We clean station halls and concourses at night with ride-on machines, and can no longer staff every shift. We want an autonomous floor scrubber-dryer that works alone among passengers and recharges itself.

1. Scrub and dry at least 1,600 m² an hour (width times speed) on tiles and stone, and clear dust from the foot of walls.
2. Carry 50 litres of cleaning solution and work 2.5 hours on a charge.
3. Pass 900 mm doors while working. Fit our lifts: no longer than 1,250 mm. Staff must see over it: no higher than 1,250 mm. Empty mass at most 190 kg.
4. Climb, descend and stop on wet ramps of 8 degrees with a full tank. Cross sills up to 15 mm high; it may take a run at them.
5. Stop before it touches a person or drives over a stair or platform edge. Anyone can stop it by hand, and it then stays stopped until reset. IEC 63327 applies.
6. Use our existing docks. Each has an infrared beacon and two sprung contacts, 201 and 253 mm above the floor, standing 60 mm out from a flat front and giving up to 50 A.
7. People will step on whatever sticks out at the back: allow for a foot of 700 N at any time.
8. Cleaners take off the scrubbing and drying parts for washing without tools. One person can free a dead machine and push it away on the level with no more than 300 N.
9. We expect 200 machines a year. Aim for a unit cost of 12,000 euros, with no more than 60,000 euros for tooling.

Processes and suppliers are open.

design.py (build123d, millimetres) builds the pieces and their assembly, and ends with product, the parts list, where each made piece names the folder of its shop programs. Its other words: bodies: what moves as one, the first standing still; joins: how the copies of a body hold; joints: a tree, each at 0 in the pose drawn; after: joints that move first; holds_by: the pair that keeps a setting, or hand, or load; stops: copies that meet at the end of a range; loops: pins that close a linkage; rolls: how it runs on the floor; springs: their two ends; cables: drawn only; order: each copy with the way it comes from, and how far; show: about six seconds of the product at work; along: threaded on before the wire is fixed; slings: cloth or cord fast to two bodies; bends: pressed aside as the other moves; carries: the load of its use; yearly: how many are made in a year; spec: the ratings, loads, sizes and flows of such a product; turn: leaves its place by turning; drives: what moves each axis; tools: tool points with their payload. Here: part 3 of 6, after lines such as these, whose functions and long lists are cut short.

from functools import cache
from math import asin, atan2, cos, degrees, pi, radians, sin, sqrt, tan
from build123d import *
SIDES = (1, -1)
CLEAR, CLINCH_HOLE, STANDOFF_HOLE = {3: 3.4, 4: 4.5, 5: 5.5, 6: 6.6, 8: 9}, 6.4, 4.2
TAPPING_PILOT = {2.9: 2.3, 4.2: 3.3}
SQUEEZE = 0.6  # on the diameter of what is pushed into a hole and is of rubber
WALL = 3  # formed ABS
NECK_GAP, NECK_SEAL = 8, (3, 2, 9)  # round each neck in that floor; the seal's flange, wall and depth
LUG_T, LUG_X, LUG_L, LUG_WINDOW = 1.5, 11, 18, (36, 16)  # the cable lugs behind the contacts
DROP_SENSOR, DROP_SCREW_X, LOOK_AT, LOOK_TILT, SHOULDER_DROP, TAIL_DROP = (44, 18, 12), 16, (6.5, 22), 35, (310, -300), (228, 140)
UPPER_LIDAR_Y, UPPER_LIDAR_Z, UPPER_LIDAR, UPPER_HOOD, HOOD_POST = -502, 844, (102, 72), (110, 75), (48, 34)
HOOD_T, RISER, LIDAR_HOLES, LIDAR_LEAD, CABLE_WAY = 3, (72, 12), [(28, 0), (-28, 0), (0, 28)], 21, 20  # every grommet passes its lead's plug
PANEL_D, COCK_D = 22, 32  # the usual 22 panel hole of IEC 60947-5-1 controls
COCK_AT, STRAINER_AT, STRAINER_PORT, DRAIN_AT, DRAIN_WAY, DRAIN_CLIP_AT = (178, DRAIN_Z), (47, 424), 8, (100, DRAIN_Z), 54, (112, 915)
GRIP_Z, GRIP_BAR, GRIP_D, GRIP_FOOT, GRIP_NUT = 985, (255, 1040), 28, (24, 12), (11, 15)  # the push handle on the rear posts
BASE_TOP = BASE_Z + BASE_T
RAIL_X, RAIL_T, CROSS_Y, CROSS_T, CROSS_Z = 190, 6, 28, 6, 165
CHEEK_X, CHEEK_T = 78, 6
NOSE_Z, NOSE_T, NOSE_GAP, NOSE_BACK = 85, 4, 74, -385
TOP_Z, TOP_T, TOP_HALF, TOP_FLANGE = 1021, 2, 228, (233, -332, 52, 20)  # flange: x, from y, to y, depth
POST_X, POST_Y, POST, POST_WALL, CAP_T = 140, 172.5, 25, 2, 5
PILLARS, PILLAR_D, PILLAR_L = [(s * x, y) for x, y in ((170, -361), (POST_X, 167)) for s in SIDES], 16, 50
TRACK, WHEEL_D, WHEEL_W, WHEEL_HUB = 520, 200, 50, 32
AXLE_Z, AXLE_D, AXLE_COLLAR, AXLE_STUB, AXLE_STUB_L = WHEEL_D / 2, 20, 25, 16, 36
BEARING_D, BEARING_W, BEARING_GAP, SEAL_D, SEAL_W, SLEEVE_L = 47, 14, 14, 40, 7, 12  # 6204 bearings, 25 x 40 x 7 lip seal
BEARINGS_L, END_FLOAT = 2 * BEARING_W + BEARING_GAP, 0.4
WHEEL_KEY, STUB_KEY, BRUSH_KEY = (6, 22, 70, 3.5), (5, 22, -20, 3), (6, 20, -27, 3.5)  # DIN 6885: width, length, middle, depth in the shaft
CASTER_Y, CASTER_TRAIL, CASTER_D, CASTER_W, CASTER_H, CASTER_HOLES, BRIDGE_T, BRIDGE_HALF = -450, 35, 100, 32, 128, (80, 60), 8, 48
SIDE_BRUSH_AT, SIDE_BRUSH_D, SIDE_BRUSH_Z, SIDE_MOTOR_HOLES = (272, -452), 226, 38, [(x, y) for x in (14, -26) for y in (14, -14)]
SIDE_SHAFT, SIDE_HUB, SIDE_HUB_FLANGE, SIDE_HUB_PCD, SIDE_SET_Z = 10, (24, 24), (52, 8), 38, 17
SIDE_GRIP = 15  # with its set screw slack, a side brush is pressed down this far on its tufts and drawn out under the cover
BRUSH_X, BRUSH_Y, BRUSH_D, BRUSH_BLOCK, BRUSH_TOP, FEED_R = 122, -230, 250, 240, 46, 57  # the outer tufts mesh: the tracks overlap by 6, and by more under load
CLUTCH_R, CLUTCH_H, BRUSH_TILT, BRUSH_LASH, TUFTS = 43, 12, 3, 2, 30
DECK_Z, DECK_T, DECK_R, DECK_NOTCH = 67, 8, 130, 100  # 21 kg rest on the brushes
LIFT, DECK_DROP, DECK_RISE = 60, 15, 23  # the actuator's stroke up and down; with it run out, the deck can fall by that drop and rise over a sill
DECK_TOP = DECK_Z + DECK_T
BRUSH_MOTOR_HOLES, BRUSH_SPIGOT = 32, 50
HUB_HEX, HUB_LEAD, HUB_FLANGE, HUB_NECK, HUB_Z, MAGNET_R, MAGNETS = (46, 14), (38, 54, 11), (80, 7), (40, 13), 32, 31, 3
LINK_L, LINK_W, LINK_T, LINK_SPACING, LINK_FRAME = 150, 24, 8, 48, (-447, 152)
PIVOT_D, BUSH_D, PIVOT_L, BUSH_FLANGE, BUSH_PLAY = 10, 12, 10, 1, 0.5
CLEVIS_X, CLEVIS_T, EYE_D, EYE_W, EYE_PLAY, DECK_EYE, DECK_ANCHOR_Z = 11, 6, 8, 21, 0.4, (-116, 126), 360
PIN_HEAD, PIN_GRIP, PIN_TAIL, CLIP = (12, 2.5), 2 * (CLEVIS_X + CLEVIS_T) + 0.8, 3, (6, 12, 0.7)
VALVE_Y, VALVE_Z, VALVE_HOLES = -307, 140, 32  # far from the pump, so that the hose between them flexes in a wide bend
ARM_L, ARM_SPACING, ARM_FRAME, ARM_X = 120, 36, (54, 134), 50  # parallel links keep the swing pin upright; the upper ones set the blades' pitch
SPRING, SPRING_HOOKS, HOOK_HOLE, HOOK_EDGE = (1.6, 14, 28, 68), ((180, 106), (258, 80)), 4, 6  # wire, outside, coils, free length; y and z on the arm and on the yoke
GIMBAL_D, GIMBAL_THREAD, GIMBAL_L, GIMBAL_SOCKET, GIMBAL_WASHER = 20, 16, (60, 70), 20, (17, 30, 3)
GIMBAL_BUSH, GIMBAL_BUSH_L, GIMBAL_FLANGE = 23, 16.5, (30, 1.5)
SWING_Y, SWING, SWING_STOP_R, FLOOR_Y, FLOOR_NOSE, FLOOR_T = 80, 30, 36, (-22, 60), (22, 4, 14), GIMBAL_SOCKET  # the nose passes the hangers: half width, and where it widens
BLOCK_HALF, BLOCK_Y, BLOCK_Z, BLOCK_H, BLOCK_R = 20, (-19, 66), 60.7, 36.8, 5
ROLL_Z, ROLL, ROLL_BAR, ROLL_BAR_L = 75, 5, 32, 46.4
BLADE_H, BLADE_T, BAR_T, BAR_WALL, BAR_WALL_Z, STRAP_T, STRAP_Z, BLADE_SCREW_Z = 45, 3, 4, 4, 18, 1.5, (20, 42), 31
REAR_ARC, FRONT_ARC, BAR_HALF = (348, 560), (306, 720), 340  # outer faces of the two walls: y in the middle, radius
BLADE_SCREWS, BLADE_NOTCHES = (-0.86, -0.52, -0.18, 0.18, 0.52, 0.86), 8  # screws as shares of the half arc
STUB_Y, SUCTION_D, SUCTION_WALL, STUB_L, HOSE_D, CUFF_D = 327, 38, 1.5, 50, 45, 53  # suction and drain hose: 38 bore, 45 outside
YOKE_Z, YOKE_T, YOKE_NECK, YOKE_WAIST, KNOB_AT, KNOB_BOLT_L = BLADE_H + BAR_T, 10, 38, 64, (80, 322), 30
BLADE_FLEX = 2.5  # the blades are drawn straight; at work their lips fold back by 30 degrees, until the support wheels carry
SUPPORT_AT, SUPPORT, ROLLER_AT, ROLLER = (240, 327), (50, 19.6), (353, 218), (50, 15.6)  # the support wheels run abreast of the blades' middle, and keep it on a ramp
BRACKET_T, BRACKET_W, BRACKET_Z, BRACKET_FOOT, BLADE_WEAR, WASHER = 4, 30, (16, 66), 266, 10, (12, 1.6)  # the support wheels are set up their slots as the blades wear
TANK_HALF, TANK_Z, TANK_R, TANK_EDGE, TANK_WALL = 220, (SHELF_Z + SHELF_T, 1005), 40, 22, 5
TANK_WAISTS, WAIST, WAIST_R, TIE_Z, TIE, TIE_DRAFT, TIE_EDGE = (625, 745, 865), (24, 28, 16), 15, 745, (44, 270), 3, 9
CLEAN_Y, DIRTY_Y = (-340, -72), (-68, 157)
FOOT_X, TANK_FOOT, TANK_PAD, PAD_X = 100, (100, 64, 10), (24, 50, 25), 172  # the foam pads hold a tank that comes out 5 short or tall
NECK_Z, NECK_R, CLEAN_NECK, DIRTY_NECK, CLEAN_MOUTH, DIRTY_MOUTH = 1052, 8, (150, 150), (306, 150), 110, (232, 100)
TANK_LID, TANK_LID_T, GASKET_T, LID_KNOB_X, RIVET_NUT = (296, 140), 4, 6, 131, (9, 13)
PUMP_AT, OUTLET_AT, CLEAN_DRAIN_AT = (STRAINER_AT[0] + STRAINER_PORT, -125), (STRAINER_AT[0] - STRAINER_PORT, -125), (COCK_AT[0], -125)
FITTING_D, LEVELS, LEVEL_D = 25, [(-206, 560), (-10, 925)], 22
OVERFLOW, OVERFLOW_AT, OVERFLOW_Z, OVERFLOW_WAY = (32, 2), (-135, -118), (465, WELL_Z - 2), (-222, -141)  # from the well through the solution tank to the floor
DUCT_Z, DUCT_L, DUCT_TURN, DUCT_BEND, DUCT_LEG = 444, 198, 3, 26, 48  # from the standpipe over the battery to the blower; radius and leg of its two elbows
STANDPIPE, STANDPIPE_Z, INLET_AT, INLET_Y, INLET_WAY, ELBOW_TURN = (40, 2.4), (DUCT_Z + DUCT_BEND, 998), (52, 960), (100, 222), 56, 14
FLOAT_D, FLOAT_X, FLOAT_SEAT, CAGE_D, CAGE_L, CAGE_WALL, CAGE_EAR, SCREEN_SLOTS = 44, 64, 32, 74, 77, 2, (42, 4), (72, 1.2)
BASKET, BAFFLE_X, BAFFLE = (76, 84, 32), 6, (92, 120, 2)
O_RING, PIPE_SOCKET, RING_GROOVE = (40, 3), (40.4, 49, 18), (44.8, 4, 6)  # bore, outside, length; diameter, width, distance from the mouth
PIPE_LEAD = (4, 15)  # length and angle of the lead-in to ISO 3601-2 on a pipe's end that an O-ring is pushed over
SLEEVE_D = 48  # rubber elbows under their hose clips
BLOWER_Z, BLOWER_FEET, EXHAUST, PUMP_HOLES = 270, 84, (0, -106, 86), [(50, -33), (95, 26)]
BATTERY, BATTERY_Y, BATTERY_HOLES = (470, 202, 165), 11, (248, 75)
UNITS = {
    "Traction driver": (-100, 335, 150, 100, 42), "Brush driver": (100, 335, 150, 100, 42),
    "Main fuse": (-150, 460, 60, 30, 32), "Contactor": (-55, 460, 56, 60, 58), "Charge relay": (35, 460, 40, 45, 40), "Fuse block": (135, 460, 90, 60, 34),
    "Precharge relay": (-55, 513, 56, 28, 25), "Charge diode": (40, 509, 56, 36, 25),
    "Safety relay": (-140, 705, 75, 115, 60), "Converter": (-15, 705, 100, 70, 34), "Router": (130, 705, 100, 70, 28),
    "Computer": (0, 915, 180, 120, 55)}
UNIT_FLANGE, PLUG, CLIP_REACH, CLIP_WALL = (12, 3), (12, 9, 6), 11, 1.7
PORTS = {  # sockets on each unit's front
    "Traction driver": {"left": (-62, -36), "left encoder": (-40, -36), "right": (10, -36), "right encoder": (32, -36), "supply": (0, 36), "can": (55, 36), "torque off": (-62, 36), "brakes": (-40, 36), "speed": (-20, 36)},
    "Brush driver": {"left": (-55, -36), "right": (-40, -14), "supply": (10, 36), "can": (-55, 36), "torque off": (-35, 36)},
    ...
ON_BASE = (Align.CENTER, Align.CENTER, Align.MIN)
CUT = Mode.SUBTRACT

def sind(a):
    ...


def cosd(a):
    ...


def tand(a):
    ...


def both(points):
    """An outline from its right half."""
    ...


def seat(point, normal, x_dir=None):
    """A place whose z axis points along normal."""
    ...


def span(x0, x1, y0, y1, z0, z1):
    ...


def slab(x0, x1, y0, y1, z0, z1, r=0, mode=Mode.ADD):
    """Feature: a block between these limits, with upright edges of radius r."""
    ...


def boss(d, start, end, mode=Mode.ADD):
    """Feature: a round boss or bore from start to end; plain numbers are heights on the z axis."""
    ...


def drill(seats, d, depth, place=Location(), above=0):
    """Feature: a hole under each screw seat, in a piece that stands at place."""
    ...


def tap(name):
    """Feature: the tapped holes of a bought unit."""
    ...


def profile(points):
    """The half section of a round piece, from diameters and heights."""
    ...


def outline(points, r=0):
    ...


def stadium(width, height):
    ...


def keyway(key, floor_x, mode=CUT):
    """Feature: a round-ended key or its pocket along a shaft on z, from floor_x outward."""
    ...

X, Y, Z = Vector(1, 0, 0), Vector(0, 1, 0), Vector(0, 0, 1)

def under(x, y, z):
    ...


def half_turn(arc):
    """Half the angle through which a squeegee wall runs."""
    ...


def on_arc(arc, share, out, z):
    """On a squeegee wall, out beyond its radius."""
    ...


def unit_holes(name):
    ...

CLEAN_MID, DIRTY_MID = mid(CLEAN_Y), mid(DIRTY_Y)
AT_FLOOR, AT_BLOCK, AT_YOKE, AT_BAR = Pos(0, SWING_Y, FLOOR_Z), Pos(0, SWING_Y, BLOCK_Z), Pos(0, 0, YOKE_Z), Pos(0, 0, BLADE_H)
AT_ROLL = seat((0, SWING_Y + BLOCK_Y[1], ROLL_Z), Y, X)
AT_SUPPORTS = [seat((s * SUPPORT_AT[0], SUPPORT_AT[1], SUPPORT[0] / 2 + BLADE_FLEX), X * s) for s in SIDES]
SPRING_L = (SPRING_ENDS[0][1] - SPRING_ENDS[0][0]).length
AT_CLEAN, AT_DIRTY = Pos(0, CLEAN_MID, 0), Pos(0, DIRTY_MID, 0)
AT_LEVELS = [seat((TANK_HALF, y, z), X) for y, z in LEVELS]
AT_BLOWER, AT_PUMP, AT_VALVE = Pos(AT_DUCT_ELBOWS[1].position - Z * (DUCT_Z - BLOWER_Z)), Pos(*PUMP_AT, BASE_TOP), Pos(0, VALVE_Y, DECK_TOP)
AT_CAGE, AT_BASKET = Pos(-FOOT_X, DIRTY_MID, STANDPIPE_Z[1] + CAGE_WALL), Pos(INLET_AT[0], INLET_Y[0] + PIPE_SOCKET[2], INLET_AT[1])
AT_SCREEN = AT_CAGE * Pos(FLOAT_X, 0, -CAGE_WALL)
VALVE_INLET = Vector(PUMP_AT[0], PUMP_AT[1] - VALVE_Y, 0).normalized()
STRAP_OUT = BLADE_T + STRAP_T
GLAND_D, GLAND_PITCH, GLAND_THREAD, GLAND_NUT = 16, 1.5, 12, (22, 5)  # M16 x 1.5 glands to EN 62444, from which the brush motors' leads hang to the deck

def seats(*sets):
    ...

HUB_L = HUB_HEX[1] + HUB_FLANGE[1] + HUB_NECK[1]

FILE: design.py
STOP_PIN = (10, 22)


def make_lift_arm_floor():
    """The reamed hole is the swing pivot's socket; the flanks of the window end the swing."""
    radial, aside = Vector(sind(SWING), cosd(SWING)), Vector(cosd(SWING), -sind(SWING)) * (STOP_PIN[0] / 2 + 0.05)
    half, (front, back), (nose, neck, wide) = ARM_X - CHEEK_T, FLOOR_Y, FLOOR_NOSE
    with BuildPart() as floor:
        with BuildSketch():
            add(outline(both([(nose, front), (nose, neck), (half, wide), (half, back)]), 4))
            Circle(GIMBAL_D / 2, mode=CUT)
            add(outline(both([*(tuple(radial * (SWING_STOP_R + run) + aside)[:2] for run in (-7, 10)), (0, SWING_STOP_R + 10)]), 3), mode=CUT)
        extrude(amount=FLOOR_T)
    return floor.part


BLOCK_THREAD, STOP_PIN_DEPTH, STOP_PIN_HOLE = GIMBAL_SOCKET + 25, 12, STOP_PIN[0] - 0.04


def make_swing_block():
    with BuildPart() as block:
        slab(-BLOCK_HALF, BLOCK_HALF, *BLOCK_Y, 0, BLOCK_H, r=BLOCK_R)
        boss(GIMBAL_BUSH, 0, BLOCK_H, CUT)
        drill([Pos(0, SWING_STOP_R, BLOCK_H)], STOP_PIN_HOLE, STOP_PIN_DEPTH)
        drill([AT_ROLL], GIMBAL_D, GIMBAL_SOCKET, AT_BLOCK)
        drill([AT_ROLL], GIMBAL_THREAD, BLOCK_THREAD, AT_BLOCK)
    return block.part


def make_roll_bar():
    with BuildPart() as bar:
        Box(ROLL_BAR, ROLL_BAR, ROLL_BAR_L, align=ON_BASE)
        Hole(GIMBAL_BUSH / 2)
    return bar.part


def make_yoke():
    """Its nose runs under the swing block, where it ends the roll; the knobs bear in open slots."""
    knob_x, knob_y = KNOB_AT
    with BuildPart() as yoke:
        with BuildSketch():
            add(outline(both([(BLOCK_HALF + 6, SWING_Y + 36), (YOKE_NECK, 160), (YOKE_NECK, 205), (YOKE_WAIST, 246), (YOKE_WAIST, 284), (knob_x + 24, 300), (knob_x + 24, knob_y + 14)]), 4))
            with Locations((0, STUB_Y + 20)):
                SlotCenterToCenter(40, SUCTION_D + 16, rotation=90, mode=CUT)
            with Locations(*((s * knob_x, knob_y + 10) for s in SIDES)):
                SlotCenterToCenter(20, CLEAR[8], rotation=90, mode=CUT)
        extrude(amount=YOKE_T)
    return yoke.part


def make_spring_lug():
    """Stands on the yoke; a centring spring hooks in the hole."""
    (y, z), foot = SPRING_HOOKS[1], YOKE_Z + YOKE_T
    with BuildPart() as lug:
        with BuildSketch():
            Polygon((y - HOOK_EDGE, foot), (y + 20, foot), (y + HOOK_EDGE, z + HOOK_EDGE), (y - HOOK_EDGE, z + HOOK_EDGE), align=None)
            fillet(vertices().group_by(Axis.Y)[-1], 4)
            with Locations((y, z)):
                Circle(HOOK_HOLE / 2, mode=CUT)
        extrude(amount=BRACKET_T)
    return lug.part


def make_wheel_bracket():
    """Reaches from the squeegee's plate over the rear blade; the support wheel is clamped in the slot."""
    (_, y, z), (low, high), half = AT_SUPPORTS[0].position, BRACKET_Z, BRACKET_W / 2
    with BuildPart() as bracket:
        with BuildSketch():
            Polygon((BRACKET_FOOT, YOKE_Z), (y - half, YOKE_Z), (y - half, low), (y + half, low), (y + half, high), (y - 2 * half, high), (BRACKET_FOOT, YOKE_Z + 6), align=None)
            fillet([v for v in vertices() if v.X > y - BRACKET_W], 6)
            with Locations((y, z + (BLADE_WEAR - BLADE_FLEX) / 2)):
                SlotCenterToCenter(BLADE_WEAR + BLADE_FLEX, CLEAR[6], rotation=90, mode=CUT)
        extrude(amount=BRACKET_T)
    return bracket.part


def make_centring_spring():
    return pipe(SPRING[1], SPRING[0], SPRING_L)


def arc_points(arc, out):
    return [tuple(on_arc(arc, k, out, 0).position)[:2] for k in (-1, 0, 1)]


def make_squeegee_plate():
    with BuildPart() as plate:
        with BuildSketch():
            rear, front = arc_points(REAR_ARC, STRAP_OUT), arc_points(FRONT_ARC, -STRAP_OUT)
            with BuildLine():
                ThreePointArc(*rear)
                ThreePointArc(*front)
                Line(rear[0], front[0])
                Line(rear[2], front[2])
            make_face()
            with Locations(*((s * ROLLER_AT[0], ROLLER_AT[1]) for s in SIDES)):
                Circle(19)
                Circle(3, mode=CUT)
            with Locations((0, STUB_Y)):
                Circle(SUCTION_D / 2 + 0.1, mode=CUT)
            with Locations(*((s * KNOB_AT[0], KNOB_AT[1]) for s in SIDES)):
                Circle(4.2, mode=CUT)
        extrude(amount=BAR_T)
    return plate.part


def arc_strip(arc, out, t, heights, hole, notches=0):
    """A strip rolled to the squeegee's curve, from out to out + t beyond a wall's outer face."""
    (y, r), turn = arc, half_turn(arc)
    with BuildPart() as strip:
        section = Plane((0, y - r, 0), x_dir=(sind(turn), cosd(turn), 0), z_dir=(cosd(turn), -sind(turn), 0))
        revolve(section * outline([(r + out, heights[0]), (r + out + t, heights[0]), (r + out + t, heights[1]), (r + out, heights[1])]), Axis((0, y - r, 0), Z), 2 * turn)
        drill([on_arc(arc, k, out + t, BLADE_SCREW_Z) for k in BLADE_SCREWS], hole, t + 1, above=1)
        for k in range(notches):
            with Locations(Pos(on_arc(arc, (2 * k + 1) / notches - 1, out + t / 2, 0).position) * Rot(0, 0, -((2 * k + 1) / notches - 1) * turn)):
                Box(5, 2 * t, 18, mode=CUT)
    return strip.part


def make_rear_wall():
    return arc_strip(REAR_ARC, -BAR_WALL, BAR_WALL, (BAR_WALL_Z, BLADE_H), 4)


def make_front_wall():
    return arc_strip(FRONT_ARC, 0, BAR_WALL, (BAR_WALL_Z, BLADE_H), 4)


def make_rear_blade():
    return arc_strip(REAR_ARC, 0, BLADE_T, (0, BLADE_H), CLEAR[4])


def make_front_blade():
    return arc_strip(FRONT_ARC, -BLADE_T, BLADE_T, (0, BLADE_H), CLEAR[4], BLADE_NOTCHES)


def make_rear_strap():
    return arc_strip(REAR_ARC, BLADE_T, STRAP_T, STRAP_Z, CLEAR[4])


def make_front_strap():
    return arc_strip(FRONT_ARC, -STRAP_OUT, STRAP_T, STRAP_Z, CLEAR[4])


def pipe(d, wall, length):
    with BuildPart() as tube:
        Cylinder(d / 2, length, align=ON_BASE)
        Hole(d / 2 - wall)
    return tube.part


def make_suction_stub():  # takes a hose of 38 bore
    return pipe(SUCTION_D, SUCTION_WALL, STUB_L)


# ================================================================ tanks
def tank_body(ys, neck, inset, tied=False):
    """A tank as moulded, with two conical feet, a neck and three deep waists against the water's weight; with inset, the room inside it.
    If tied, a tunnel joins its two big faces against the blower's suction."""
    half_x, half_y, (z0, z1), r = TANK_HALF - inset, (ys[1] - ys[0]) / 2 - inset, TANK_Z, TANK_R - inset
    flat, slope, depth = WAIST
    section = lambda z, sunk: Wire.make_rect(2 * (half_x - sunk), 2 * (half_y - sunk), Plane.XY.offset(z))
    rounded = lambda z, sunk: (w := section(z, sunk)).fillet_2d(r - sunk, w.vertices())
    spread = inset * tand(degrees(atan2(depth, slope)) / 2)
    levels = [(z + s * (flat / 2 + run + spread), sunk) for z in TANK_WAISTS for s, run, sunk in ((-1, slope, 0), (-1, 0, depth), (1, 0, depth), (1, slope, 0))]
    with BuildPart() as body:
        add(Solid.make_loft([rounded(*level) for level in ((z0 + inset, 0), *levels, (z1 - inset, 0))], ruled=True))
        for hollow, radius in ((True, WAIST_R + inset), (False, WAIST_R - inset)):
            heights = [z for z, sunk in levels if bool(sunk) == hollow]
            fillet([e for e in body.edges() if any(abs((e @ 0).Z - z) + abs((e @ 1).Z - z) < 0.01 for z in heights)], radius)
        fillet([*body.faces().sort_by(Axis.Z)[0].edges(), *body.faces().sort_by(Axis.Z)[-1].edges()], TANK_EDGE - inset)
        if tied:
            with BuildSketch(Plane.XZ):
                with Locations((0, TIE_Z)):
                    SlotOverall(TIE[1] + 2 * inset, TIE[0] + 2 * inset, rotation=90)
            extrude(amount=half_y + 10, both=True, taper=-TIE_DRAFT, mode=CUT)
            fillet(body.edges(Select.NEW), TIE_EDGE - inset)
        extrude(Plane.XY.offset(z1 - inset) * stadium(neck[0] - 2 * inset, neck[1] - 2 * inset), amount=NECK_Z - z1)
        fillet([e for e in body.edges(Select.LAST) if abs(e.center().Z - z1 + inset) < 0.01], NECK_R - 3 + inset)
        fillet(body.faces().sort_by(Axis.Z)[-1].edges(), NECK_R - inset)
        wide, narrow, high = TANK_FOOT
        less = inset * tand(degrees(atan2(high, (wide - narrow) / 2)) / 2)
        for s in SIDES:
            add(Solid.make_cone(narrow / 2 - less, wide / 2 - less, high, Plane((s * FOOT_X, 0, z0 + inset - high))))
    return body.part


def clean_tank_holes():
    """Place, diameter."""
    x, y = OVERFLOW_AT[0], OVERFLOW_AT[1] - CLEAN_MID
    return [*((under(at[0], at[1] - CLEAN_MID, TANK_Z[0]), FITTING_D) for at in (OUTLET_AT, CLEAN_DRAIN_AT)), (AT_CLEAN.inverse() * AT_LEVELS[0], LEVEL_D),
            (under(x, y, TANK_Z[0]), OVERFLOW[0]), (Pos(x, y, TANK_Z[1]), OVERFLOW[0])]


def dirty_tank_holes():
    foot = TANK_Z[0] - TANK_FOOT[2]
    return [(under(FOOT_X, 0, foot), SUCTION_D), (under(-FOOT_X, 0, foot), STANDPIPE[0]), (AT_DIRTY.inverse() * AT_LEVELS[1], LEVEL_D),
            (seat((INLET_AT[0], DIRTY_Y[1] - DIRTY_MID, INLET_AT[1]), Y), STANDPIPE[0]), *((Pos(s * LID_KNOB_X, 0, NECK_Z), RIVET_NUT[0]) for s in SIDES)]


def tank(ys, neck, mouth, holes, tied=False):
    with BuildPart() as shell_:
        add(tank_body(ys, neck, 0, tied))
        add(tank_body(ys, neck, TANK_WALL, tied), mode=CUT)
        extrude(Plane.XY.offset(NECK_Z) * stadium(*mouth), amount=-TANK_WALL, mode=CUT)
        for at, d in holes:
            drill([at], d, TANK_WALL + 1)
    return shell_.part


def make_solution_tank():  # 51 litres
    return tank(CLEAN_Y, CLEAN_NECK, (CLEAN_MOUTH, CLEAN_MOUTH), clean_tank_holes())


def make_recovery_tank():  # 32 litres up to the level switch
    return tank(DIRTY_Y, DIRTY_NECK, DIRTY_MOUTH, dirty_tank_holes(), tied=True)


def spigot_pipe(length, end):
    """A tank pipe with a lead-in on the end that points this way."""
    (d, wall), (lead, angle) = STANDPIPE, PIPE_LEAD
    tip, taper, foot = (length, length - lead, 0) if end == Z else (0, lead, length)
    with BuildPart() as tube:
        revolve(profile([(d - 2 * wall, foot), (d, foot), (d, taper), (d - 2 * lead * tand(angle), tip), (d - 2 * wall, tip)]), Axis.Z)
    return tube.part


def make_standpipe():
    return spigot_pipe(STANDPIPE_Z[1] - STANDPIPE_Z[0], Z)


def make_air_duct():
    return pipe(*STANDPIPE, DUCT_L)


def make_inlet_pipe():
    return spigot_pipe(INLET_Y[1] - INLET_Y[0], -Z)


def make_overflow_pipe():
    return pipe(*OVERFLOW, OVERFLOW_Z[1] - OVERFLOW_Z[0])


def make_baffle():  # hangs from the tank lid between the basket and the float screen
    width, depth, t = BAFFLE
    with BuildPart() as baffle:
        with BuildSketch():
            Rectangle(width, depth, align=(Align.CENTER, Align.MAX))
            fillet(vertices().group_by(Axis.Y)[0], 10)
        extrude(amount=t)
    return baffle.part


def make_tank_lid():
    with BuildPart() as lid:
        with BuildSketch():
            SlotOverall(*TANK_LID)
            with GridLocations(2 * LID_KNOB_X, 1, 2, 1):
                Circle(4, mode=CUT)
        extrude(amount=TANK_LID_T)
    return lid.part


GASKET_SET = GASKET_T - 2  # closed-cell EPDM, as the knobs squeeze it


def make_lid_gasket():
    with BuildPart() as gasket:
        with BuildSketch():
            SlotOverall(DIRTY_NECK[0] - 2 * NECK_R, DIRTY_NECK[1] - 2 * NECK_R)
            SlotOverall(DIRTY_MOUTH[0] + 4, DIRTY_MOUTH[1] + 4, mode=CUT)
            with GridLocations(2 * LID_KNOB_X, 1, 2, 1):
                Circle(RIVET_NUT[1] / 2 + 0.5, mode=CUT)
        extrude(amount=GASKET_T)
    return gasket.part


def pipe_socket(mouth):
    """Feature: a socket that grips a pipe by an O-ring. It reaches from the place mouth along z."""
    (bore, outside, length), (groove, width, start) = PIPE_SOCKET, RING_GROOVE
    at = lambda z: (mouth * Pos(0, 0, z)).position
    boss(outside, at(0), at(length))
    boss(bore, at(0), at(length), CUT)
    boss(groove, at(start - width / 2), at(start + width / 2), CUT)


CAGE_SOCKET, BASKET_SOCKET = Pos(0, 0, -CAGE_WALL - PIPE_SOCKET[2]), seat((0, 0, 0), -Y)
FLOAT_LOW = FLOAT_D / 2 - CAGE_L
FLOAT_RISE = -CAGE_WALL - sqrt(FLOAT_D**2 - FLOAT_SEAT**2) / 2 - FLOAT_LOW


def make_float_cage():
    """Pushed onto the standpipe; its duct leads from the seat that the ball shuts. It is pulled off and rinsed with its screen."""
    (d, wall), t, duct, width = STANDPIPE, CAGE_WALL, 22, PIPE_SOCKET[1] + 2
    with BuildPart() as cage:
        extrude(Plane((FLOAT_X / 2, 0, -t)) * stadium(FLOAT_X + width, width), amount=duct + 2 * t)
        boss(CAGE_D, (FLOAT_X, 0, -t), (FLOAT_X, 0, 0))
        extrude(Plane((FLOAT_X, 0, -t), x_dir=Y, z_dir=Z) * stadium(2 * CAGE_EAR[0] + 8, 8), amount=10)
        pipe_socket(CAGE_SOCKET)
        boss(d - 2 * wall, -t, 0, CUT)
        extrude(Plane((FLOAT_X / 2, 0, 0)) * stadium(FLOAT_X + width - 2 * t, width - 2 * t), amount=duct, mode=CUT)
        boss(FLOAT_SEAT, (FLOAT_X, 0, -t), (FLOAT_X, 0, 0), CUT)
        drill(seats("float screen"), TAPPING_PILOT[2.9], CAGE_EAR[1] + 10, AT_CAGE)
    return cage.part


def make_float_screen():
    """A finely slotted cup that keeps lint and foam from the blower. The air passes round the ball, which four ribs guide."""
    (count, slot), t, rib = SCREEN_SLOTS, CAGE_WALL, (CAGE_D - FLOAT_D - 1) / 2 - 1
    row = (CAGE_L - t - 2 * CAGE_EAR[1]) / 2
    with BuildPart() as screen:
        boss(CAGE_D, -CAGE_L, 0)
        extrude(Plane((0, 0, 0), x_dir=Y, z_dir=Z) * stadium(2 * CAGE_EAR[0] + 8, 8), amount=-CAGE_EAR[1])
        boss(CAGE_D - 2 * t, t - CAGE_L, 0, CUT)
        with Locations((0, 0, t - CAGE_L), (0, 0, -CAGE_EAR[1] - row)):
            with PolarLocations(CAGE_D / 2 - t / 2, count, 180 / count):
                Box(2 * t, slot, row, align=ON_BASE, mode=CUT)
        with Locations((0, 0, t - CAGE_L)):
            with PolarLocations((FLOAT_D + 1 + rib) / 2, 4):
                Box(rib, 1.6, CAGE_L - t, align=ON_BASE)
        drill(seats("float screen"), CLEAR[3], CAGE_EAR[1], AT_SCREEN)
    return screen.part


def make_debris_basket():
    """Pushed onto the inlet pipe, whose axis is its y axis. The hood turns the jet down; the wall toward the float is blind, and the floor stays above the water."""
    (width, length, deep), t, high = BASKET, 1.5, 28
    with BuildPart() as basket:
        slab(-width / 2, width / 2, -length, 0, -deep, high, r=6)
        slab(t - width / 2, width / 2 - t, t - length, -t, t - deep, high - t, r=6 - t, mode=CUT)
        slab(t - width / 2, width / 2 - t, -length / 2, -t, 0, high, r=6 - t, mode=CUT)
        with BuildSketch(Plane.YZ):
            with Locations((-length / 2, -6)):
                with GridLocations(6, 1, 11, 1):
                    Rectangle(3, deep + 8)
        extrude(amount=width, mode=CUT)
        with BuildSketch(Plane.XY.offset(-deep)):
            with Locations((0, -length / 2)):
                with GridLocations(1, 6, 1, 11):
                    Rectangle(width - 18, 3)
        extrude(amount=t, mode=CUT)
        pipe_socket(BASKET_SOCKET)
    return basket.part


# ================================================================ bought units
def make_drive_gearmotor():
    with BuildPart() as case:
        revolve(profile([(0, -141), (74, -141), (78, -139), (78, -75), (74, -73), (80, -71), (80, -18), (98, -18), (98, -RAIL_T), (BEARING_D - 0.04, -RAIL_T), (BEARING_D - 0.04, 0),
                         (41, 0), (41, -RAIL_T), (30.2, -RAIL_T), (30.2, -34), (50.2, -34), (50.2, -44), (0, -44)]), Axis.Z)
        slab(30, 52, -16, 16, -128, -92, r=3)
        tap("Drive gearmotor")
    return case.part


RELEASE_X = 42
RELEASE_LEVER, RELEASE_STOP = (48, RELEASE_X - RAIL_X - RAIL_T), 28  # the cable's eye on the lever: x, z; from there to the sheath's end
BOWDEN_D, BOWDEN_BEND, BOWDEN_ELBOW, BOWDEN_LEAN = 5, 50, 25, 7  # the sheath and its bend radius; the lined steel elbow at the handle, and the sheath's lean below it
BOWDEN_LOOPS, BOWDEN_LOW_Z = [(103, 240), (55, 202)], 194  # x and z at which the right and the left cable turn back to the tail


def make_drive_brake():
    x, z = RELEASE_LEVER
    with BuildPart() as brake:
        revolve(profile([(0, -168), (68, -168), (72, -166), (72, -149), (64, -149), (64, -146), (72, -146), (72, -141), (0, -141)]), Axis.Z)
        slab(30, x + 4, -3, 3, z - 3, z + 3)  # the release lever, and a stop for the sheath on either side
        for s in SIDES:
            slab(20, x + 4, *sorted((s * RELEASE_STOP, s * (RELEASE_STOP - 3))), z - 4, z + 4)
        boss(1.5, (x, -RELEASE_STOP, z), (x, RELEASE_STOP, z))
    return brake.part


def make_drive_encoder():
    with BuildPart() as encoder:
        revolve(profile([(0, -188), (46, -188), (50, -186), (50, -168), (0, -168)]), Axis.Z)
        boss(10, (20, 0, -178), (32, 0, -178))
    return encoder.part


def make_drive_output():
    with BuildPart() as output:
        boss(30, -43.9, -4)
        boss(50, -43.9, -34.1)
        boss(AXLE_STUB, -AXLE_STUB_L - 2, -4, CUT)
        slab(0, AXLE_STUB / 2 + 2.3, -STUB_KEY[0] / 2, STUB_KEY[0] / 2, -AXLE_STUB_L, -4, mode=CUT)
    return output.part


def annulus(bore, d, z0, z1):
    with BuildPart() as piece:
        revolve(profile([(bore, z0), (d, z0), (d, z1), (bore, z1)]), Axis.Z)
    return piece.part


def make_bearing_inner_ring():
    return annulus(AXLE_D, 28.6, 0, BEARING_W)


def make_bearing_outer_ring():
    return annulus(28.7, BEARING_D, 0, BEARING_W)


def make_lip_seal():
    with BuildPart() as seal:
        revolve(profile([(AXLE_COLLAR, 1), (AXLE_COLLAR + 4, 1), (AXLE_COLLAR + 4, 5), (SEAL_D - 4, 5), (SEAL_D - 4, 0), (SEAL_D, 0), (SEAL_D, SEAL_W), (AXLE_COLLAR + 2, SEAL_W), (AXLE_COLLAR, 3)]), Axis.Z)
    return seal.part


def parallel_key(key, shaft_d):
    with BuildPart() as piece:
        keyway(key, shaft_d / 2 - key[3], Mode.ADD)
    return piece.part


HUB_START = BEARINGS_L + SLEEVE_L
TREAD = [TRACK / 2 + s * WHEEL_W / 2 - RAIL_X - RAIL_T for s in (-1, 1)]


def make_wheel_centre():
    a, b = HUB_START, HUB_START + WHEEL_HUB
    with BuildPart() as centre:
        revolve(profile([(AXLE_D + 0.02, a), (48, a), (54, a + 12), (156, a + 12), (160, TREAD[0]), (170, TREAD[0]), (170, TREAD[1]), (160, TREAD[1]), (156, a + 20), (54, a + 20), (48, b), (AXLE_D + 0.02, b)]), Axis.Z)
        slab(0, AXLE_D / 2 + 2.8, -WHEEL_KEY[0] / 2, WHEEL_KEY[0] / 2, a, b, mode=CUT)
    return centre.part


def make_wheel_tyre():
    with BuildPart() as tyre:
        add(annulus(170, WHEEL_D, *TREAD))
        fillet(tyre.edges().filter_by(GeomType.CIRCLE).group_by(SortBy.RADIUS)[-1], 6)
    return tyre.part


def make_caster_plate():
    with BuildPart() as plate:
        slab(-52, 52, -42, 42, CASTER_H - 4, CASTER_H, r=8)
        revolve(profile([(0, 103), (24, 103), (24, 106.9), (16, 106.9), (16, 117), (64, 117), (64, CASTER_H - 4), (0, CASTER_H - 4)]), Axis.Z)
        with GridLocations(*CASTER_HOLES, 2, 2):
            Cylinder(CLEAR[8] / 2, 2 * CASTER_H, mode=CUT)
    return plate.part


def make_caster_fork():
    axle = CASTER_D / 2
    with BuildPart() as fork:
        boss(66, 107, 117)
        for x in (CASTER_W / 2 + 2, -CASTER_W / 2 - 5):
            extrude(Plane.YZ.offset(x) * outline([(-24, 112), (CASTER_TRAIL - 12, axle - 12), (CASTER_TRAIL + 14, axle - 12), (CASTER_TRAIL + 8, 80), (24, 112)], 4), amount=3, dir=X)
        boss(12, (-26, CASTER_TRAIL, axle), (26, CASTER_TRAIL, axle))
        boss(16.2, 107, 117, CUT)
    return fork.part


def roller(d, width, bore, edge):
    with BuildPart() as wheel:
        add(annulus(bore, d, 0, width))
        fillet(wheel.edges().filter_by(GeomType.CIRCLE).group_by(SortBy.RADIUS)[-1], edge)
    return wheel.part


def make_caster_wheel():
    with BuildPart() as wheel:
        add(roller(CASTER_D, CASTER_W, 12.1, 6))
        add(annulus(12.1, 30, -1.8, CASTER_W + 1.8))
    return wheel.part


def make_side_brush_gearmotor():
    with BuildPart() as case:
        slab(-34, 22, -20, 20, 0, 36, r=5)
        boss(35, (-92, 0, 18), (-34, 0, 18))
        boss(17.6, -NOSE_T, 0)
        boss(SIDE_SHAFT + 0.1, -NOSE_T, 20, CUT)
        boss(16.2, 20, 26.2, CUT)
        tap("Side brush gearmotor")
    return case.part


def make_side_brush_shaft():
    end = SIDE_BRUSH_Z + SIDE_HUB[1] - SIDE_GRIP - NOSE_Z - NOSE_T
    with BuildPart() as shaft:
        boss(SIDE_SHAFT - 0.02, end, 22)
        boss(16, 20.1, 26.1)
        slab(SIDE_SHAFT / 2 - 1, SIDE_SHAFT, -5, 5, end, -12, mode=CUT)
    return shaft.part


def make_side_brush():
    d, floor = SIDE_BRUSH_D, -SIDE_BRUSH_Z
    with BuildPart() as brush:
        revolve(profile([(52, -16), (52, -3), (12, -3), (12, 0), (84, 0), (d, floor + 7), (d, floor), (d - 60, floor), (84, -16)]), Axis.Z)
        with Locations(Pos(0, 0, floor / 2)):
            with PolarLocations(d / 2, 36):
                Box(116, 1.6, SIDE_BRUSH_Z + 2, mode=CUT)  # between the tufts
        with PolarLocations(SIDE_HUB_PCD / 2, 3, 60):
            Hole(CLEAR[5] / 2, 3)
    return brush.part


BRUSH_GLAND = (0, -52, 60)


def make_brush_gearmotor():
    with BuildPart() as case:
        slab(-40, 40, -40, 40, 0, 78, r=6)
        boss(76, (0, 40, 41), (0, 152, 41))
        boss(66, (0, 152, 41), (0, 160, 41))
        boss(16, (0, -40, BRUSH_GLAND[2]), BRUSH_GLAND)
        boss(BRUSH_SPIGOT - 0.1, -DECK_T, 0)
        boss(26.1, -DECK_T, 25, CUT)
        boss(36.2, 25, 35.2, CUT)
        tap("Brush gearmotor")
    return case.part


def make_brush_gearmotor_shaft():
    end, shoulder = HUB_Z + 1 - DECK_TOP, HUB_Z + HUB_L - DECK_TOP
    with BuildPart() as shaft:
        revolve(profile([(0, end), (AXLE_D - 2, end), (AXLE_D - 0.02, end + 1), (AXLE_D - 0.02, shoulder), (26, shoulder), (26, 25.1), (36, 25.1), (36, 35.1), (0, 35.1)]), Axis.Z)
        keyway(BRUSH_KEY, AXLE_D / 2 - BRUSH_KEY[3])
        tap("Brush gearmotor shaft")
    return shaft.part


def hex_socket():
    with BuildSketch() as socket:
        RegularPolygon(HUB_HEX[0] / 2 + 0.2, 6, major_radius=False, rotation=30)
    return socket.sketch


GIMBAL_Z, DRIVE_LUG = BRUSH_TOP - CLUTCH_H / 2, (5, CLUTCH_R + 3)


def clutch_ball(r, z0, mode=Mode.ADD):
    """Feature: the gimbal's ball or its seat, from z0 to the brush's top."""
    add(Solid.make_sphere(r, Plane((0, 0, GIMBAL_Z))) & span(-r, r, -r, r, z0, BRUSH_TOP), mode=mode)


def make_disc_brush():
    """Rocks on its clutch ring, and so lies flat on any floor. The trough catches the solution and passes it down inside the ring of bristles."""
    top, feed, (lug, reach) = BRUSH_TOP, 2 * FEED_R, DRIVE_LUG
    lash = lug / 2 + reach * tand(BRUSH_LASH) + 0.05
    with BuildPart() as brush:
        revolve(profile([(56, 26), (144, 26), (140, 0), (BRUSH_BLOCK - 14, 0), (BRUSH_BLOCK - 18, 28), (BRUSH_BLOCK, 28), (BRUSH_BLOCK, top - 4), (BRUSH_BLOCK - 8, top), (feed + 18, top), (feed + 18, top - 10),
                         (feed - 18, top - 10), (feed - 18, top), (56, top)]), Axis.Z)
        clutch_ball(CLUTCH_R + 0.1, top - CLUTCH_H - CLUTCH_R * tand(BRUSH_TILT), CUT)
        slab(-reach - 0.6, reach + 0.6, -lash, lash, top - CLUTCH_H, top, mode=CUT)
        with PolarLocations(FEED_R, 8, 22.5):
            Cylinder(5, 2 * top, mode=CUT)
        with PolarLocations(100, TUFTS):
            Box(66, 3, 50, mode=CUT)  # between the tufts
    return brush.part


def make_brush_fringe():
    with BuildPart() as fringe:
        revolve(profile([(BRUSH_BLOCK - 5, 28), (BRUSH_BLOCK - 2, 28), (BRUSH_D, 0), (BRUSH_D - 3, 0)]), Axis.Z)
        with PolarLocations(BRUSH_D / 2, TUFTS):
            Box(40, 16, 50, mode=CUT)
    return fringe.part


def make_brush_clutch_ring():
    """Two lugs drive the brush. The socket is short, so a push on the brush's edge peels it off the magnets without jamming it."""
    lug, reach = DRIVE_LUG
    with BuildPart() as clutch:
        clutch_ball(CLUTCH_R, BRUSH_TOP - CLUTCH_H)
        boss(lug, (-reach, 0, GIMBAL_Z), (reach, 0, GIMBAL_Z))
        boss(2 * CLUTCH_R - 6, BRUSH_TOP - CLUTCH_H, BRUSH_TOP - 3, CUT)
        extrude(Plane.XY.offset(BRUSH_TOP) * hex_socket(), amount=-3, mode=CUT)
    return clutch.part


ACTUATOR_LEAD = (57, 0, -75)


def actuator_case(length, drop):
    """Length is from eye to eye as it stands; from there it draws in by the lift and runs out by drop."""
    mouth = LIFT + 20 - length
    with BuildPart() as case:
        boss(20, (-EYE_W / 2, 0, 0), (EYE_W / 2, 0, 0))
        slab(-EYE_W / 2, EYE_W / 2, -10, 10, -16, 0)
        slab(-20, 58, -19, 19, -55, -16, r=12)
        boss(32, mouth, -55)
        boss(36, (39, 0, -135), (39, 0, -55))
        boss(EYE_D + 0.05, (-20, 0, 0), (20, 0, 0), CUT)
        boss(20.1, mouth, mouth + 30, CUT)
        boss(24.2, mouth + 30, mouth + 36 + LIFT + drop, CUT)
    return case.part


def actuator_rod(drop):
    piston = LIFT + drop + 50
    with BuildPart() as rod:
        boss(20, 6, piston)
        boss(24, piston, piston + 6)
        boss(21, (-EYE_W / 2, 0, 0), (EYE_W / 2, 0, 0))
        boss(EYE_D + 0.05, (-20, 0, 0), (20, 0, 0), CUT)
    return rod.part


def make_pitch_link():
    """A turnbuckle; one turn of both tips the blades by 3 degrees."""
    width = LINK_T + BUSH_FLANGE
    along = lambda x: (x, 0, width / 2)
    with BuildPart() as link:
        boss(6, along(0), along(ARM_L))
        for x0, x1 in ((24, 29), (30, ARM_L - 30), (ARM_L - 29, ARM_L - 24)):
            extrude(Plane(along(x0), x_dir=Y, z_dir=X) * outline([(10 / sqrt(3) * cosd(a), 10 / sqrt(3) * sind(a)) for a in range(0, 360, 60)]), amount=x1 - x0)
        for x in (0, ARM_L):
            boss(20, (x, 0, 0), (x, 0, width))
            boss(PIVOT_D + 0.05, (x, 0, 0), (x, 0, width), CUT)
    return link.part


def flanged_bush(bore, d, length, flange_d, flange):
    with BuildPart() as bush:
        revolve(profile([(bore + 0.05, 0), (flange_d, 0), (flange_d, flange), (d, flange), (d, length - 0.4), (d - 0.6, length), (bore + 0.05, length)]), Axis.Z)
    return bush.part


def hex_pocket(af, top, depth):
    add(Solid.extrude(Face(Wire.make_polygon([(af / sqrt(3) * cosd(a), af / sqrt(3) * sind(a), top) for a in range(0, 360, 60)])), Z * -depth), mode=CUT)


def hex_body(af, z0, z1):
    add(Solid.extrude(Face(Wire.make_polygon([(af / sqrt(3) * cosd(a), af / sqrt(3) * sind(a), z0) for a in range(0, 360, 60)])), Z * (z1 - z0)))


SHOULDER_SCREW = {8: (13, 5.5, 6, 11), 10: (16, 7, 8, 13), 20: (30, 14, 16, 22)}  # ISO 7379: head, its height, thread, its length
SOCKET = {3: 2.5, 4: 3, 5: 4, 6: 5, 8: 6}


def pivot_screw(d, length):
    head, high, thread, thread_l = SHOULDER_SCREW[d]
    with BuildPart() as screw:
        revolve(profile([(0, high), (head - 1, high), (head, high - 0.5), (head, 0), (d - 0.02, 0), (d - 0.02, -length), (thread, -length), (thread, 0.8 - length - thread_l), (thread - 1.6, -length - thread_l), (0, -length - thread_l)]), Axis.Z)
        hex_pocket(d / 2, high, 0.6 * high)
    return screw.part


def cap_screw(d, length):
    head = {3: 5.5, 4: 7, 5: 8.5, 6: 10, 8: 13}[d]
    with BuildPart() as screw:
        revolve(profile([(0, d), (0.9 * head, d), (head, 0.9 * d), (head, 0), (d, 0), (d, 0.5 - length), (d - 1, -length), (0, -length)]), Axis.Z)
        hex_pocket(SOCKET[d], d, 0.55 * d)
    return screw.part


def button_screw(d, length):
    head, high = 1.9 * d, 0.55 * d
    with BuildPart() as screw:
        revolve(profile([(0, high), (0.4 * head, high), (0.9 * head, 0.4 * high), (head, 0.15 * high), (head, 0), (d, 0), (d, 0.5 - length), (d - 1, -length), (0, -length)]), Axis.Z)
        hex_pocket(0.6 * d, high, 0.55 * high)
    return screw.part


def cover_screw(length):
    with BuildPart() as screw:
        add(button_screw(5, length))
        boss(11.8, 0, 1)
    return screw.part


def tapping_screw(d, length):
    head = 1.9 * d
    with BuildPart() as screw:
        revolve(profile([(0, 0.83 * d), (0.65 * head, 0.83 * d), (head, 0.48 * d), (head, 0), (d, 0), (d, 0.8 * d - length), (0.2 * d, -length), (0, -length)]), Axis.Z)
    return screw.part


def make_set_screw():
    with BuildPart() as screw:
        revolve(profile([(0, 0), (5, 0), (5, -7.4), (3.8, -8), (0, -8)]), Axis.Z)
        hex_pocket(2.5, 0, 3)
    return screw.part


def make_knob_bolt():
    with BuildPart() as bolt:
        hex_body(13, 0, 5.3)
        boss(8, -KNOB_BOLT_L, 0)
    return bolt.part


def lock_nut(d, af):
    with BuildPart() as nut:
        hex_body(af, 0, 0.8 * d)
        boss(af - 0.6, 0.8 * d, d + 1)
        boss(d, 0, d + 1, CUT)
    return nut.part

def plain_nut(d, af, high):
    with BuildPart() as nut:
        hex_body(af, 0, high)
        boss(d, 0, high, CUT)
    return nut.part


def make_e_clip():
    groove, d, t = CLIP
    with BuildPart() as clip:
        add(annulus(groove, d, 0, t))
        slab(-2.63, 2.63, 0, d, 0, t, mode=CUT)
    return clip.part


def plain_pin(d, length, edge):
    with BuildPart() as pin:
        Cylinder(d / 2, length, align=ON_BASE)
        chamfer(pin.edges().filter_by(GeomType.CIRCLE), edge)
    return pin.part


def star_knob(d, stem, high, stud=0):
    with BuildPart() as knob:
        boss(stem, 0, high - 12)
        boss(d, high - 12, high)
        with PolarLocations(0.68 * d, 5):
            Cylinder(0.28 * d, 2 * high, mode=CUT)
        boss(6, -stud, 0) if stud else tap("Squeegee knob")
    return knob.part


def make_roof_pillar():
    with BuildPart() as pillar:
        boss(PILLAR_D, 0, PILLAR_L)
        boss(5, -8, 0)
        for s in SIDES:  # spanner flats
            slab(*sorted((s * 7, s * PILLAR_D)), -PILLAR_D, PILLAR_D, 20, 30, mode=CUT)
        tap("Roof pillar")
    return pillar.part


def make_rubber_mount():
    high = BLOWER_Z - BASE_TOP
    with BuildPart() as mount:
        boss(16, -high, 0)
        boss(5, -high - 6, -high)
        tap("Rubber mount")
    return mount.part


BLOWER_TOP, BLOWER_LEAD = 122, (-48, 0, 30)


def make_blower():
    inlet = DUCT_Z - DUCT_BEND - BLOWER_Z
    with BuildPart() as blower:
        boss(96, 0, 46)
        revolve(profile([(0, 46), (133, 46), (145, 52), (145, 106), (110, BLOWER_TOP), (STANDPIPE[0], BLOWER_TOP), (STANDPIPE[0], inlet), (34, inlet), (34, 104), (130, 104), (130, 66), (0, 66)]), Axis.Z)
        with PolarLocations(BLOWER_FEET - 16, 3):
            Box(54, 24, 4, align=ON_BASE)
        slab(-22, 22, EXHAUST[1] - 22, -66, 64, 106, r=3)
        boss(40, (0, EXHAUST[1], 40), EXHAUST)
        boss(34, (0, EXHAUST[1], 40), (0, EXHAUST[1], 101), CUT)
        slab(-15, 15, EXHAUST[1], -50, 70, 100, mode=CUT)
        drill(seats("blower"), CLEAR[5], 4, AT_BLOWER)
    return blower.part


def make_muffler():
    with BuildPart() as muffler:
        revolve(profile([(34, -17), (54, -17), (60, -12), (60, 30), (48, 38), (48, 62), (40, 62), (40, 40), (34, 40)]), Axis.Z)
    return muffler.part


def make_duct_elbow():
    """Its legs run from the corner along z and -y."""
    with BuildPart() as elbow:
        with BuildLine(Plane.YZ) as path:
            FilletPolyline((0, DUCT_LEG), (0, 0), (-DUCT_LEG, 0), radius=DUCT_BEND)
        with BuildSketch(Plane.XY.offset(DUCT_LEG)):
            Circle(SLEEVE_D / 2)
            Circle(STANDPIPE[0] / 2 - 0.2, mode=CUT)
        sweep(path=path.line)
    return elbow.part


def make_hose_clip():
    r = SLEEVE_D / 2
    with BuildPart() as clip:
        add(annulus(SLEEVE_D - 0.4, SLEEVE_D + 1.2, 0, 9))
        slab(r, r + 8, -8, 8, 0, 9, r=2)
        boss(7, (r + 4.5, -16, 4.5), (r + 4.5, 0, 4.5))
    return clip.part


PUMP_PORTS, PUMP_LEAD = (98, -16), (115, 0, 40)


def make_pump():
    with BuildPart() as pump:
        slab(-25, 25, -25, 25, 8, 78, r=6)
        boss(42, (25, 0, 40), PUMP_LEAD)
        slab(20, 108, -40, 33, 0, 4, r=4)
        slab(20, 80, -10, 10, 4, 24)
        boss(10, PUMP_PORTS[1], PUMP_PORTS[0])
        boss(6, PUMP_PORTS[1], PUMP_PORTS[0], CUT)
        drill(seats("pump"), CLEAR[5], 4, AT_PUMP)
    return pump.part


VALVE_PORTS = (26, 34)


def make_solenoid_valve():
    hub = Z * (VALVE_Z - DECK_TOP)
    with BuildPart() as valve:
        slab(-40, 40, -15, 15, 0, 4, r=4)
        slab(-18, 18, -15, 15, 4, 50, r=3)
        boss(30, 50, hub.Z + 13)
        for d, mode in ((10, Mode.ADD), (6, CUT)):
            boss(d, hub - X * VALVE_PORTS[0], hub + X * VALVE_PORTS[0], mode)
            boss(d - 0.4, hub, hub + VALVE_INLET * VALVE_PORTS[1], mode)
        drill(seats("valve"), CLEAR[5], 4, AT_VALVE)
    return valve.part


NOZZLE_L = 24


def make_feed_nozzle():
    with BuildPart() as nozzle:
        hex_body(14, 0, 6)
        revolve(profile([(0, -8), (12, -8), (12, 0), (9, 6), (9, 14), (11, 14), (9, NOZZLE_L), (0, NOZZLE_L)]), Axis.Z)
        boss(6, -8, NOZZLE_L, CUT)
    return nozzle.part


BARB_L, DRAIN_BARB = 35, 26


def tank_barb(hose, bore, hole):
    """A hose barb with a flange that is spin-welded to a tank."""
    with BuildPart() as fitting:
        revolve(profile([(bore, BARB_L), (hose - 1, BARB_L), (hose + 1.5, BARB_L - 9), (hose, BARB_L - 9), (hose, 4), (hole + 19, 4), (hole + 19, 0), (hole, 0), (hole, -TANK_WALL), (bore, -TANK_WALL)]), Axis.Z)
    return fitting.part


def drain_elbow(hose, bore, drop):
    """A spin-weld elbow whose barb lies drop under the tank and points along y."""
    reach = hose / 2 + DRAIN_BARB
    with BuildPart() as fitting:
        revolve(profile([(0, drop + hose / 2 + 1), (hose, drop + hose / 2 + 1), (hose, 4), (hose + 19, 4), (hose + 19, 0), (hose, 0), (hose, -TANK_WALL), (0, -TANK_WALL)]), Axis.Z)
        barb = revolve(profile([(0, 0), (hose - 1, 0), (hose - 1, reach - 9), (hose + 1, reach - 9), (hose - 2, reach), (0, reach)]), Axis.Z, mode=Mode.PRIVATE)
        add(seat((0, 0, drop), Y) * barb)
        boss(bore, -TANK_WALL, drop + bore / 2 + 1, CUT)
        boss(bore - 1, (0, 0, drop), (0, reach, drop), CUT)
    return fitting.part


STRAINER_BARB = 36


def make_strainer():
    """Both hoses go on behind the panel; outside, the tap is shut and the bowl unscrews downward."""
    with BuildPart() as strainer:
        revolve(profile([(0, 50), (34, 50), (38, 46), (38, 4), (42, 4), (42, 0), (COCK_D, 0), (COCK_D, -14), (0, -14)]), Axis.Z)
        boss(38, (0, 0, 29), (0, -70, 29))
        boss(12, (0, 0, 29), (0, 26, 29))
        slab(-16, 16, 26, 31, 24, 34)
        boss(30, (0, 4, 29), (0, -66, 29), CUT)
        for s in SIDES:
            boss(10, (s * STRAINER_PORT, 0, -STRAINER_BARB), (s * STRAINER_PORT, 0, -14))
            boss(6, (s * STRAINER_PORT, 0, -STRAINER_BARB), (s * STRAINER_PORT, 0, 29), CUT)
    return strainer.part


COCK_BARB = 42


def make_drain_cock():
    with BuildPart() as cock:
        revolve(profile([(0, 44), (34, 44), (38, 40), (38, 4), (42, 4), (42, 0), (COCK_D, 0), (COCK_D, -14), (25, -14), (25, -COCK_BARB), (0, -COCK_BARB)]), Axis.Z)
        boss(26, (0, 0, 26), (0, -40, 26))
        boss(12, (0, 0, 22), (0, 26, 22))
        slab(-24, 24, 26, 31, 16, 28)
        boss(19, -COCK_BARB, 36, CUT)
        boss(18, (0, 0, 26), (0, -40, 26), CUT)
    return cock.part


ELBOW, HOSE_SOCKET, CUFF = (30, 42), 30, (20, 34)  # from the pipe's end to the leg's axis, the leg's length; from the stub's foot to the cuff, and on to its socket


def make_suction_elbow():
    reach, leg = ELBOW
    with BuildPart() as elbow:
        with BuildLine(Plane.YZ) as path:
            FilletPolyline((0, -24), (0, reach), (-leg, reach), radius=26)
        with BuildSketch(Plane.XY.offset(-24)):
            Circle(SLEEVE_D / 2)
            Circle(STANDPIPE[0] / 2 - 0.2, mode=CUT)
        sweep(path=path.line)
        for d, start, mode in ((CUFF_D, 4, Mode.ADD), (STANDPIPE[0] - 0.4, 4, CUT), (HOSE_D, 0, CUT)):
            boss(d, (0, start - leg, reach), (0, -leg - HOSE_SOCKET, reach), mode)
    return elbow.part


def make_hose_cuff():  # the hose is screwed into its socket; the rest is stretched by 5 per cent over the stub, and is pulled off by hand with the squeegee
    foot, floor = CUFF[0], sum(CUFF)
    with BuildPart() as cuff:
        revolve(profile([(SUCTION_D - 2, foot), (SLEEVE_D, foot), (SLEEVE_D, floor - 8), (CUFF_D, floor - 4), (CUFF_D, floor + HOSE_SOCKET), (HOSE_D, floor + HOSE_SOCKET), (HOSE_D, floor), (SUCTION_D - 2, floor)]), Axis.Z)
    return cuff.part


def make_drain_cuff():
    with BuildPart() as cuff:
        revolve(profile([(HOSE_D, -HOSE_SOCKET), (CUFF_D, -HOSE_SOCKET), (CUFF_D, 8), (CUFF_D + 4, 8), (CUFF_D + 4, 12), (CUFF_D - 4, 14), (CUFF_D - 4, 34), (CUFF_D, 34), (CUFF_D, 40), (0, 40),
                         (0, 20), (SUCTION_D, 20), (SUCTION_D, 0), (HOSE_D, 0)]), Axis.Z)
        slab(-14, 14, -3, 3, 40, 52, r=2)
    return cuff.part


DRAIN_CLIP_REACH = CUFF_D / 2 + 6


def make_drain_clip():
    with BuildPart() as clip:
        slab(-12, 12, -8, 8, 0, 8)
        boss(CUFF_D + 6, (0, -8, DRAIN_CLIP_REACH), (0, 8, DRAIN_CLIP_REACH))
        boss(CUFF_D - SQUEEZE, (0, -8, DRAIN_CLIP_REACH), (0, 8, DRAIN_CLIP_REACH), CUT)
        slab(-21, 21, -8, 8, DRAIN_CLIP_REACH, 2 * CUFF_D, mode=CUT)
        boss(13, 3, DRAIN_CLIP_REACH, CUT)
        boss(CLEAR[5], 0, 3, CUT)
    return clip.part


def neck_seal(size):
    """A boot that hangs in the well's floor and grips a neck; it gives to where the tank stands."""
    (flange, t, depth), grown = NECK_SEAL, lambda by: stadium(size[0] + 2 * by, size[1] + 2 * by)
    with BuildPart() as seal:
        extrude(grown(NECK_GAP + flange), amount=t)
        extrude(grown(NECK_GAP + SQUEEZE / 2), amount=-2 * WALL)
        extrude(grown(NECK_GAP - t), amount=-2 * WALL, mode=CUT)
        extrude(grown(t), amount=-depth)
        extrude(grown(-SQUEEZE / 2), amount=depth, both=True, mode=CUT)
    return seal.part


def make_push_handle():
    (d, grip), (bar_y, bar_z), y = GRIP_FOOT, GRIP_BAR, POST_Y + POST / 2 + 1.5
    with BuildPart() as handle:
        boss(GRIP_D, (-POST_X - d / 2 - 2, bar_y, bar_z), (POST_X + d / 2 + 2, bar_y, bar_z))
        fillet(handle.edges().filter_by(GeomType.CIRCLE), 4)
        for s in SIDES:
            boss(d, (s * POST_X, y, GRIP_Z), (s * POST_X, y + 46, GRIP_Z))
            boss(d - 2, (s * POST_X, y + 30, GRIP_Z), (s * POST_X, bar_y, bar_z))
        drill(seats("push handle"), CLEAR[8], grip)
        drill(seats("push handle"), 14, 0, above=50)
    return handle.part


def make_level_switch():
    with BuildPart() as switch:
        revolve(profile([(0, 12), (26, 12), (30, 8), (30, 0), (LEVEL_D + 2 * SQUEEZE, 0), (LEVEL_D + 2 * SQUEEZE, -6), (LEVEL_D + 3, -6), (LEVEL_D - 2, -10), (10, -12), (10, -25), (17, -25), (17, -65), (0, -65)]), Axis.Z)
    return switch.part


def make_filler_cap():
    d = CLEAN_MOUTH + SQUEEZE
    with BuildPart() as cap:
        revolve(profile([(3, 18), (30, 18), (34, 6), (126, 6), (130, 0), (d, 0), (d, -6), (d + 1.6, -8), (d - 4, -14), (d - 10, -14), (d - 10, 2), (3, 2)]), Axis.Z)
    return cap.part


def cable_bush(length, hole=CABLE_WAY):
    with BuildPart() as bush:
        revolve(profile([(hole - 4, 0.8), (hole - 2.6, 1.5), (hole + 4, 1.5), (hole + 4, 0), (hole + SQUEEZE, 0), (hole + SQUEEZE, -length), (hole - 4, -length)]), Axis.Z)
    return bush.part


def cable_clip(d):
    at = Vector(CLIP_REACH, 0, d / 2 + CLIP_WALL)
    with BuildPart() as clip:
        slab(-6, CLIP_REACH, -6, 6, 0, 1)
        boss(d + 3, at - Y * 6, at + Y * 6)
        boss(d, at - Y * 6, at + Y * 6, CUT)
        boss(CLEAR[5], 0, 1, CUT)
    return clip.part


def make_cable_gland():
    with BuildPart() as gland:
        revolve(profile([(0, -GLAND_THREAD), (GLAND_D, -GLAND_THREAD), (GLAND_D, 16), (19, 16), (13, 22), (0, 22)]), Axis.Z)
        hex_body(20, 0, 5)
        hex_body(20, 8, 16)
        boss(8, -GLAND_THREAD, 22, CUT)
    return gland.part


def make_cable_lug():
    with BuildPart() as lug:
        extrude(Plane((LUG_X / 2 - 0.5, 0, 0)) * stadium(LUG_X + 10, 11), amount=LUG_T)
        boss(7, (LUG_X, 0, 0), (LUG_X, 0, LUG_L))
        boss(CLEAR[5], 0, LUG_T, CUT)
    return lug.part


def make_clinch_stud():
    with BuildPart() as stud:
        revolve(profile([(0, 0), (4, 0), (4, 11.5), (3, 12), (0, 12)]), Axis.Z)
    return stud.part


def make_lid_rivet_nut():
    """Closed at its end, so that no air passes the gasket along the thread."""
    d, head = RIVET_NUT
    with BuildPart() as nut:
        revolve(profile([(0, 1.5), (head, 1.5), (head, 0), (d, 0), (d, -6), (d + 3, -6), (d + 3, -8), (d, -8), (d, -20), (0, -20)]), Axis.Z)
        tap("Lid rivet nut")
    return nut.part


def make_post_rivet_nut():
    d, head = GRIP_NUT
    with BuildPart() as nut:
        revolve(profile([(0, 1.5), (head, 1.5), (head, 0), (d, 0), (d, -POST_WALL), (d + 3, -POST_WALL), (d + 3, -POST_WALL - 2), (d, -POST_WALL - 2), (d, -15), (0, -15)]), Axis.Z)
        tap("Post rivet nut")
    return nut.part


def make_hood_post():
    with BuildPart() as post:
        Cylinder(3.5, UPPER_HOOD[1], align=ON_BASE)
        tap("Hood post")
    return post.part


def make_socket_ring():
    bore, cord = O_RING
    with BuildPart() as seal:
        Torus((bore + cord) / 2, cord / 2)
    return seal.part


def make_clinch_nut():
    with BuildPart() as nut:
        revolve(profile([(5, -0.9), (CLINCH_HOLE, -0.9), (CLINCH_HOLE, 0), (8.7, 0), (8.7, 2), (5, 2)]), Axis.Z)
    return nut.part


def make_tank_pad():
    width, length, _ = TANK_PAD
    with BuildPart() as pad:
        slab(-width / 2, width / 2, -length / 2, length / 2, TANK_Z[1] - TOP_Z - 2, 0)
    return pad.part


def make_float_ball():
    with BuildPart() as ball:
        Sphere(FLOAT_D / 2)
    return ball.part


BATTERY_POSTS = {"plus": (-5, 100), "minus": (-45, 100), "can": (-25, 60), "charge": (40, 100)}


def make_battery():
    length, depth, high = BATTERY
    with BuildPart() as battery:
        slab(-length / 2, length / 2, -depth / 2, depth / 2, 2, high, r=6)
        for s in SIDES:
            slab(*sorted((s * (length / 2 - 45), s * (length / 2 + 25))), -85, 85, 0, 4, r=6)
        for y, z in BATTERY_POSTS.values():
            boss(18, (-length / 2, y, z), (-length / 2 - 12, y, z))
        drill(seats("battery"), CLEAR[5], 4, Pos(0, BATTERY_Y, BASE_TOP))
    return battery.part


def panel_box(name):
    _, _, w, h, d = UNITS[name]
    reach, t = UNIT_FLANGE
    with BuildPart() as unit:
        slab(-w / 2 - reach, w / 2 + reach, -h / 2, h / 2, 0, t, r=3)
        slab(-w / 2, w / 2, -h / 2, h / 2, t, d, r=2)
        if w >= 150:
            with Locations((0, 0, d)):
                with GridLocations(9, 1, 9, 1):
                    Box(5, 36, 16, mode=CUT)  # cooling fins
        with Locations(*((*p, d) for p in PORTS[name].values())):
            Box(*PLUG, align=ON_BASE)
        drill([Pos(*p, t) for p in unit_holes(name)], CLEAR[4], t)
    return unit.part


PANEL_BACK = 42


def panel_unit(head):
    """A control for a 22 hole; head is its outline from the panel up to the axis."""
    with BuildPart() as unit:
        revolve(profile([(0, -PANEL_BACK), (20, -PANEL_BACK), (20, -14), (PANEL_D, -14), (PANEL_D, 0), *head]), Axis.Z)
    return unit.part


def handled(head, length, high):
    with BuildPart() as unit:
        add(panel_unit(head))
        slab(-length / 2, length / 2, -2.5, 2.5, head[-1][1], high, r=2)
    return unit.part


def lidar(name, d, h, band):
    with BuildPart() as unit:
        revolve(profile([(0, 0), (d, 0), (d, band[0]), (d - 3, band[0]), (d - 3, band[1]), (d, band[1]), (d, h - 3), (d - 6, h), (0, h)]), Axis.Z)
        tap(name)
    return unit.part


def face_unit(name, width, height, high, eyes=()):
    with BuildPart() as unit:
        extrude(stadium(width, height), amount=high)
        slab(-24, 24, -9, 9, 0, 10, r=4)
        chamfer(unit.faces().sort_by(Axis.Z)[-1].edges(), 1)
        for x, d in eyes:
            boss(d, (x, 0, high - 0.6), (x, 0, high), CUT)
        tap(name)
    return unit.part


def make_drop_sensor():
    width, depth, high = DROP_SENSOR
    with BuildPart() as sensor:
        slab(-width / 2, width / 2, -depth / 2, depth / 2, -high, 0, r=3)
        extrude(Plane.XY.offset(-high) * stadium(16, 7), amount=0.6, mode=CUT)
        drill([Pos(s * DROP_SCREW_X, 0) for s in SIDES], CLEAR[3], high)
    return sensor.part


FLANK_STEM = 22
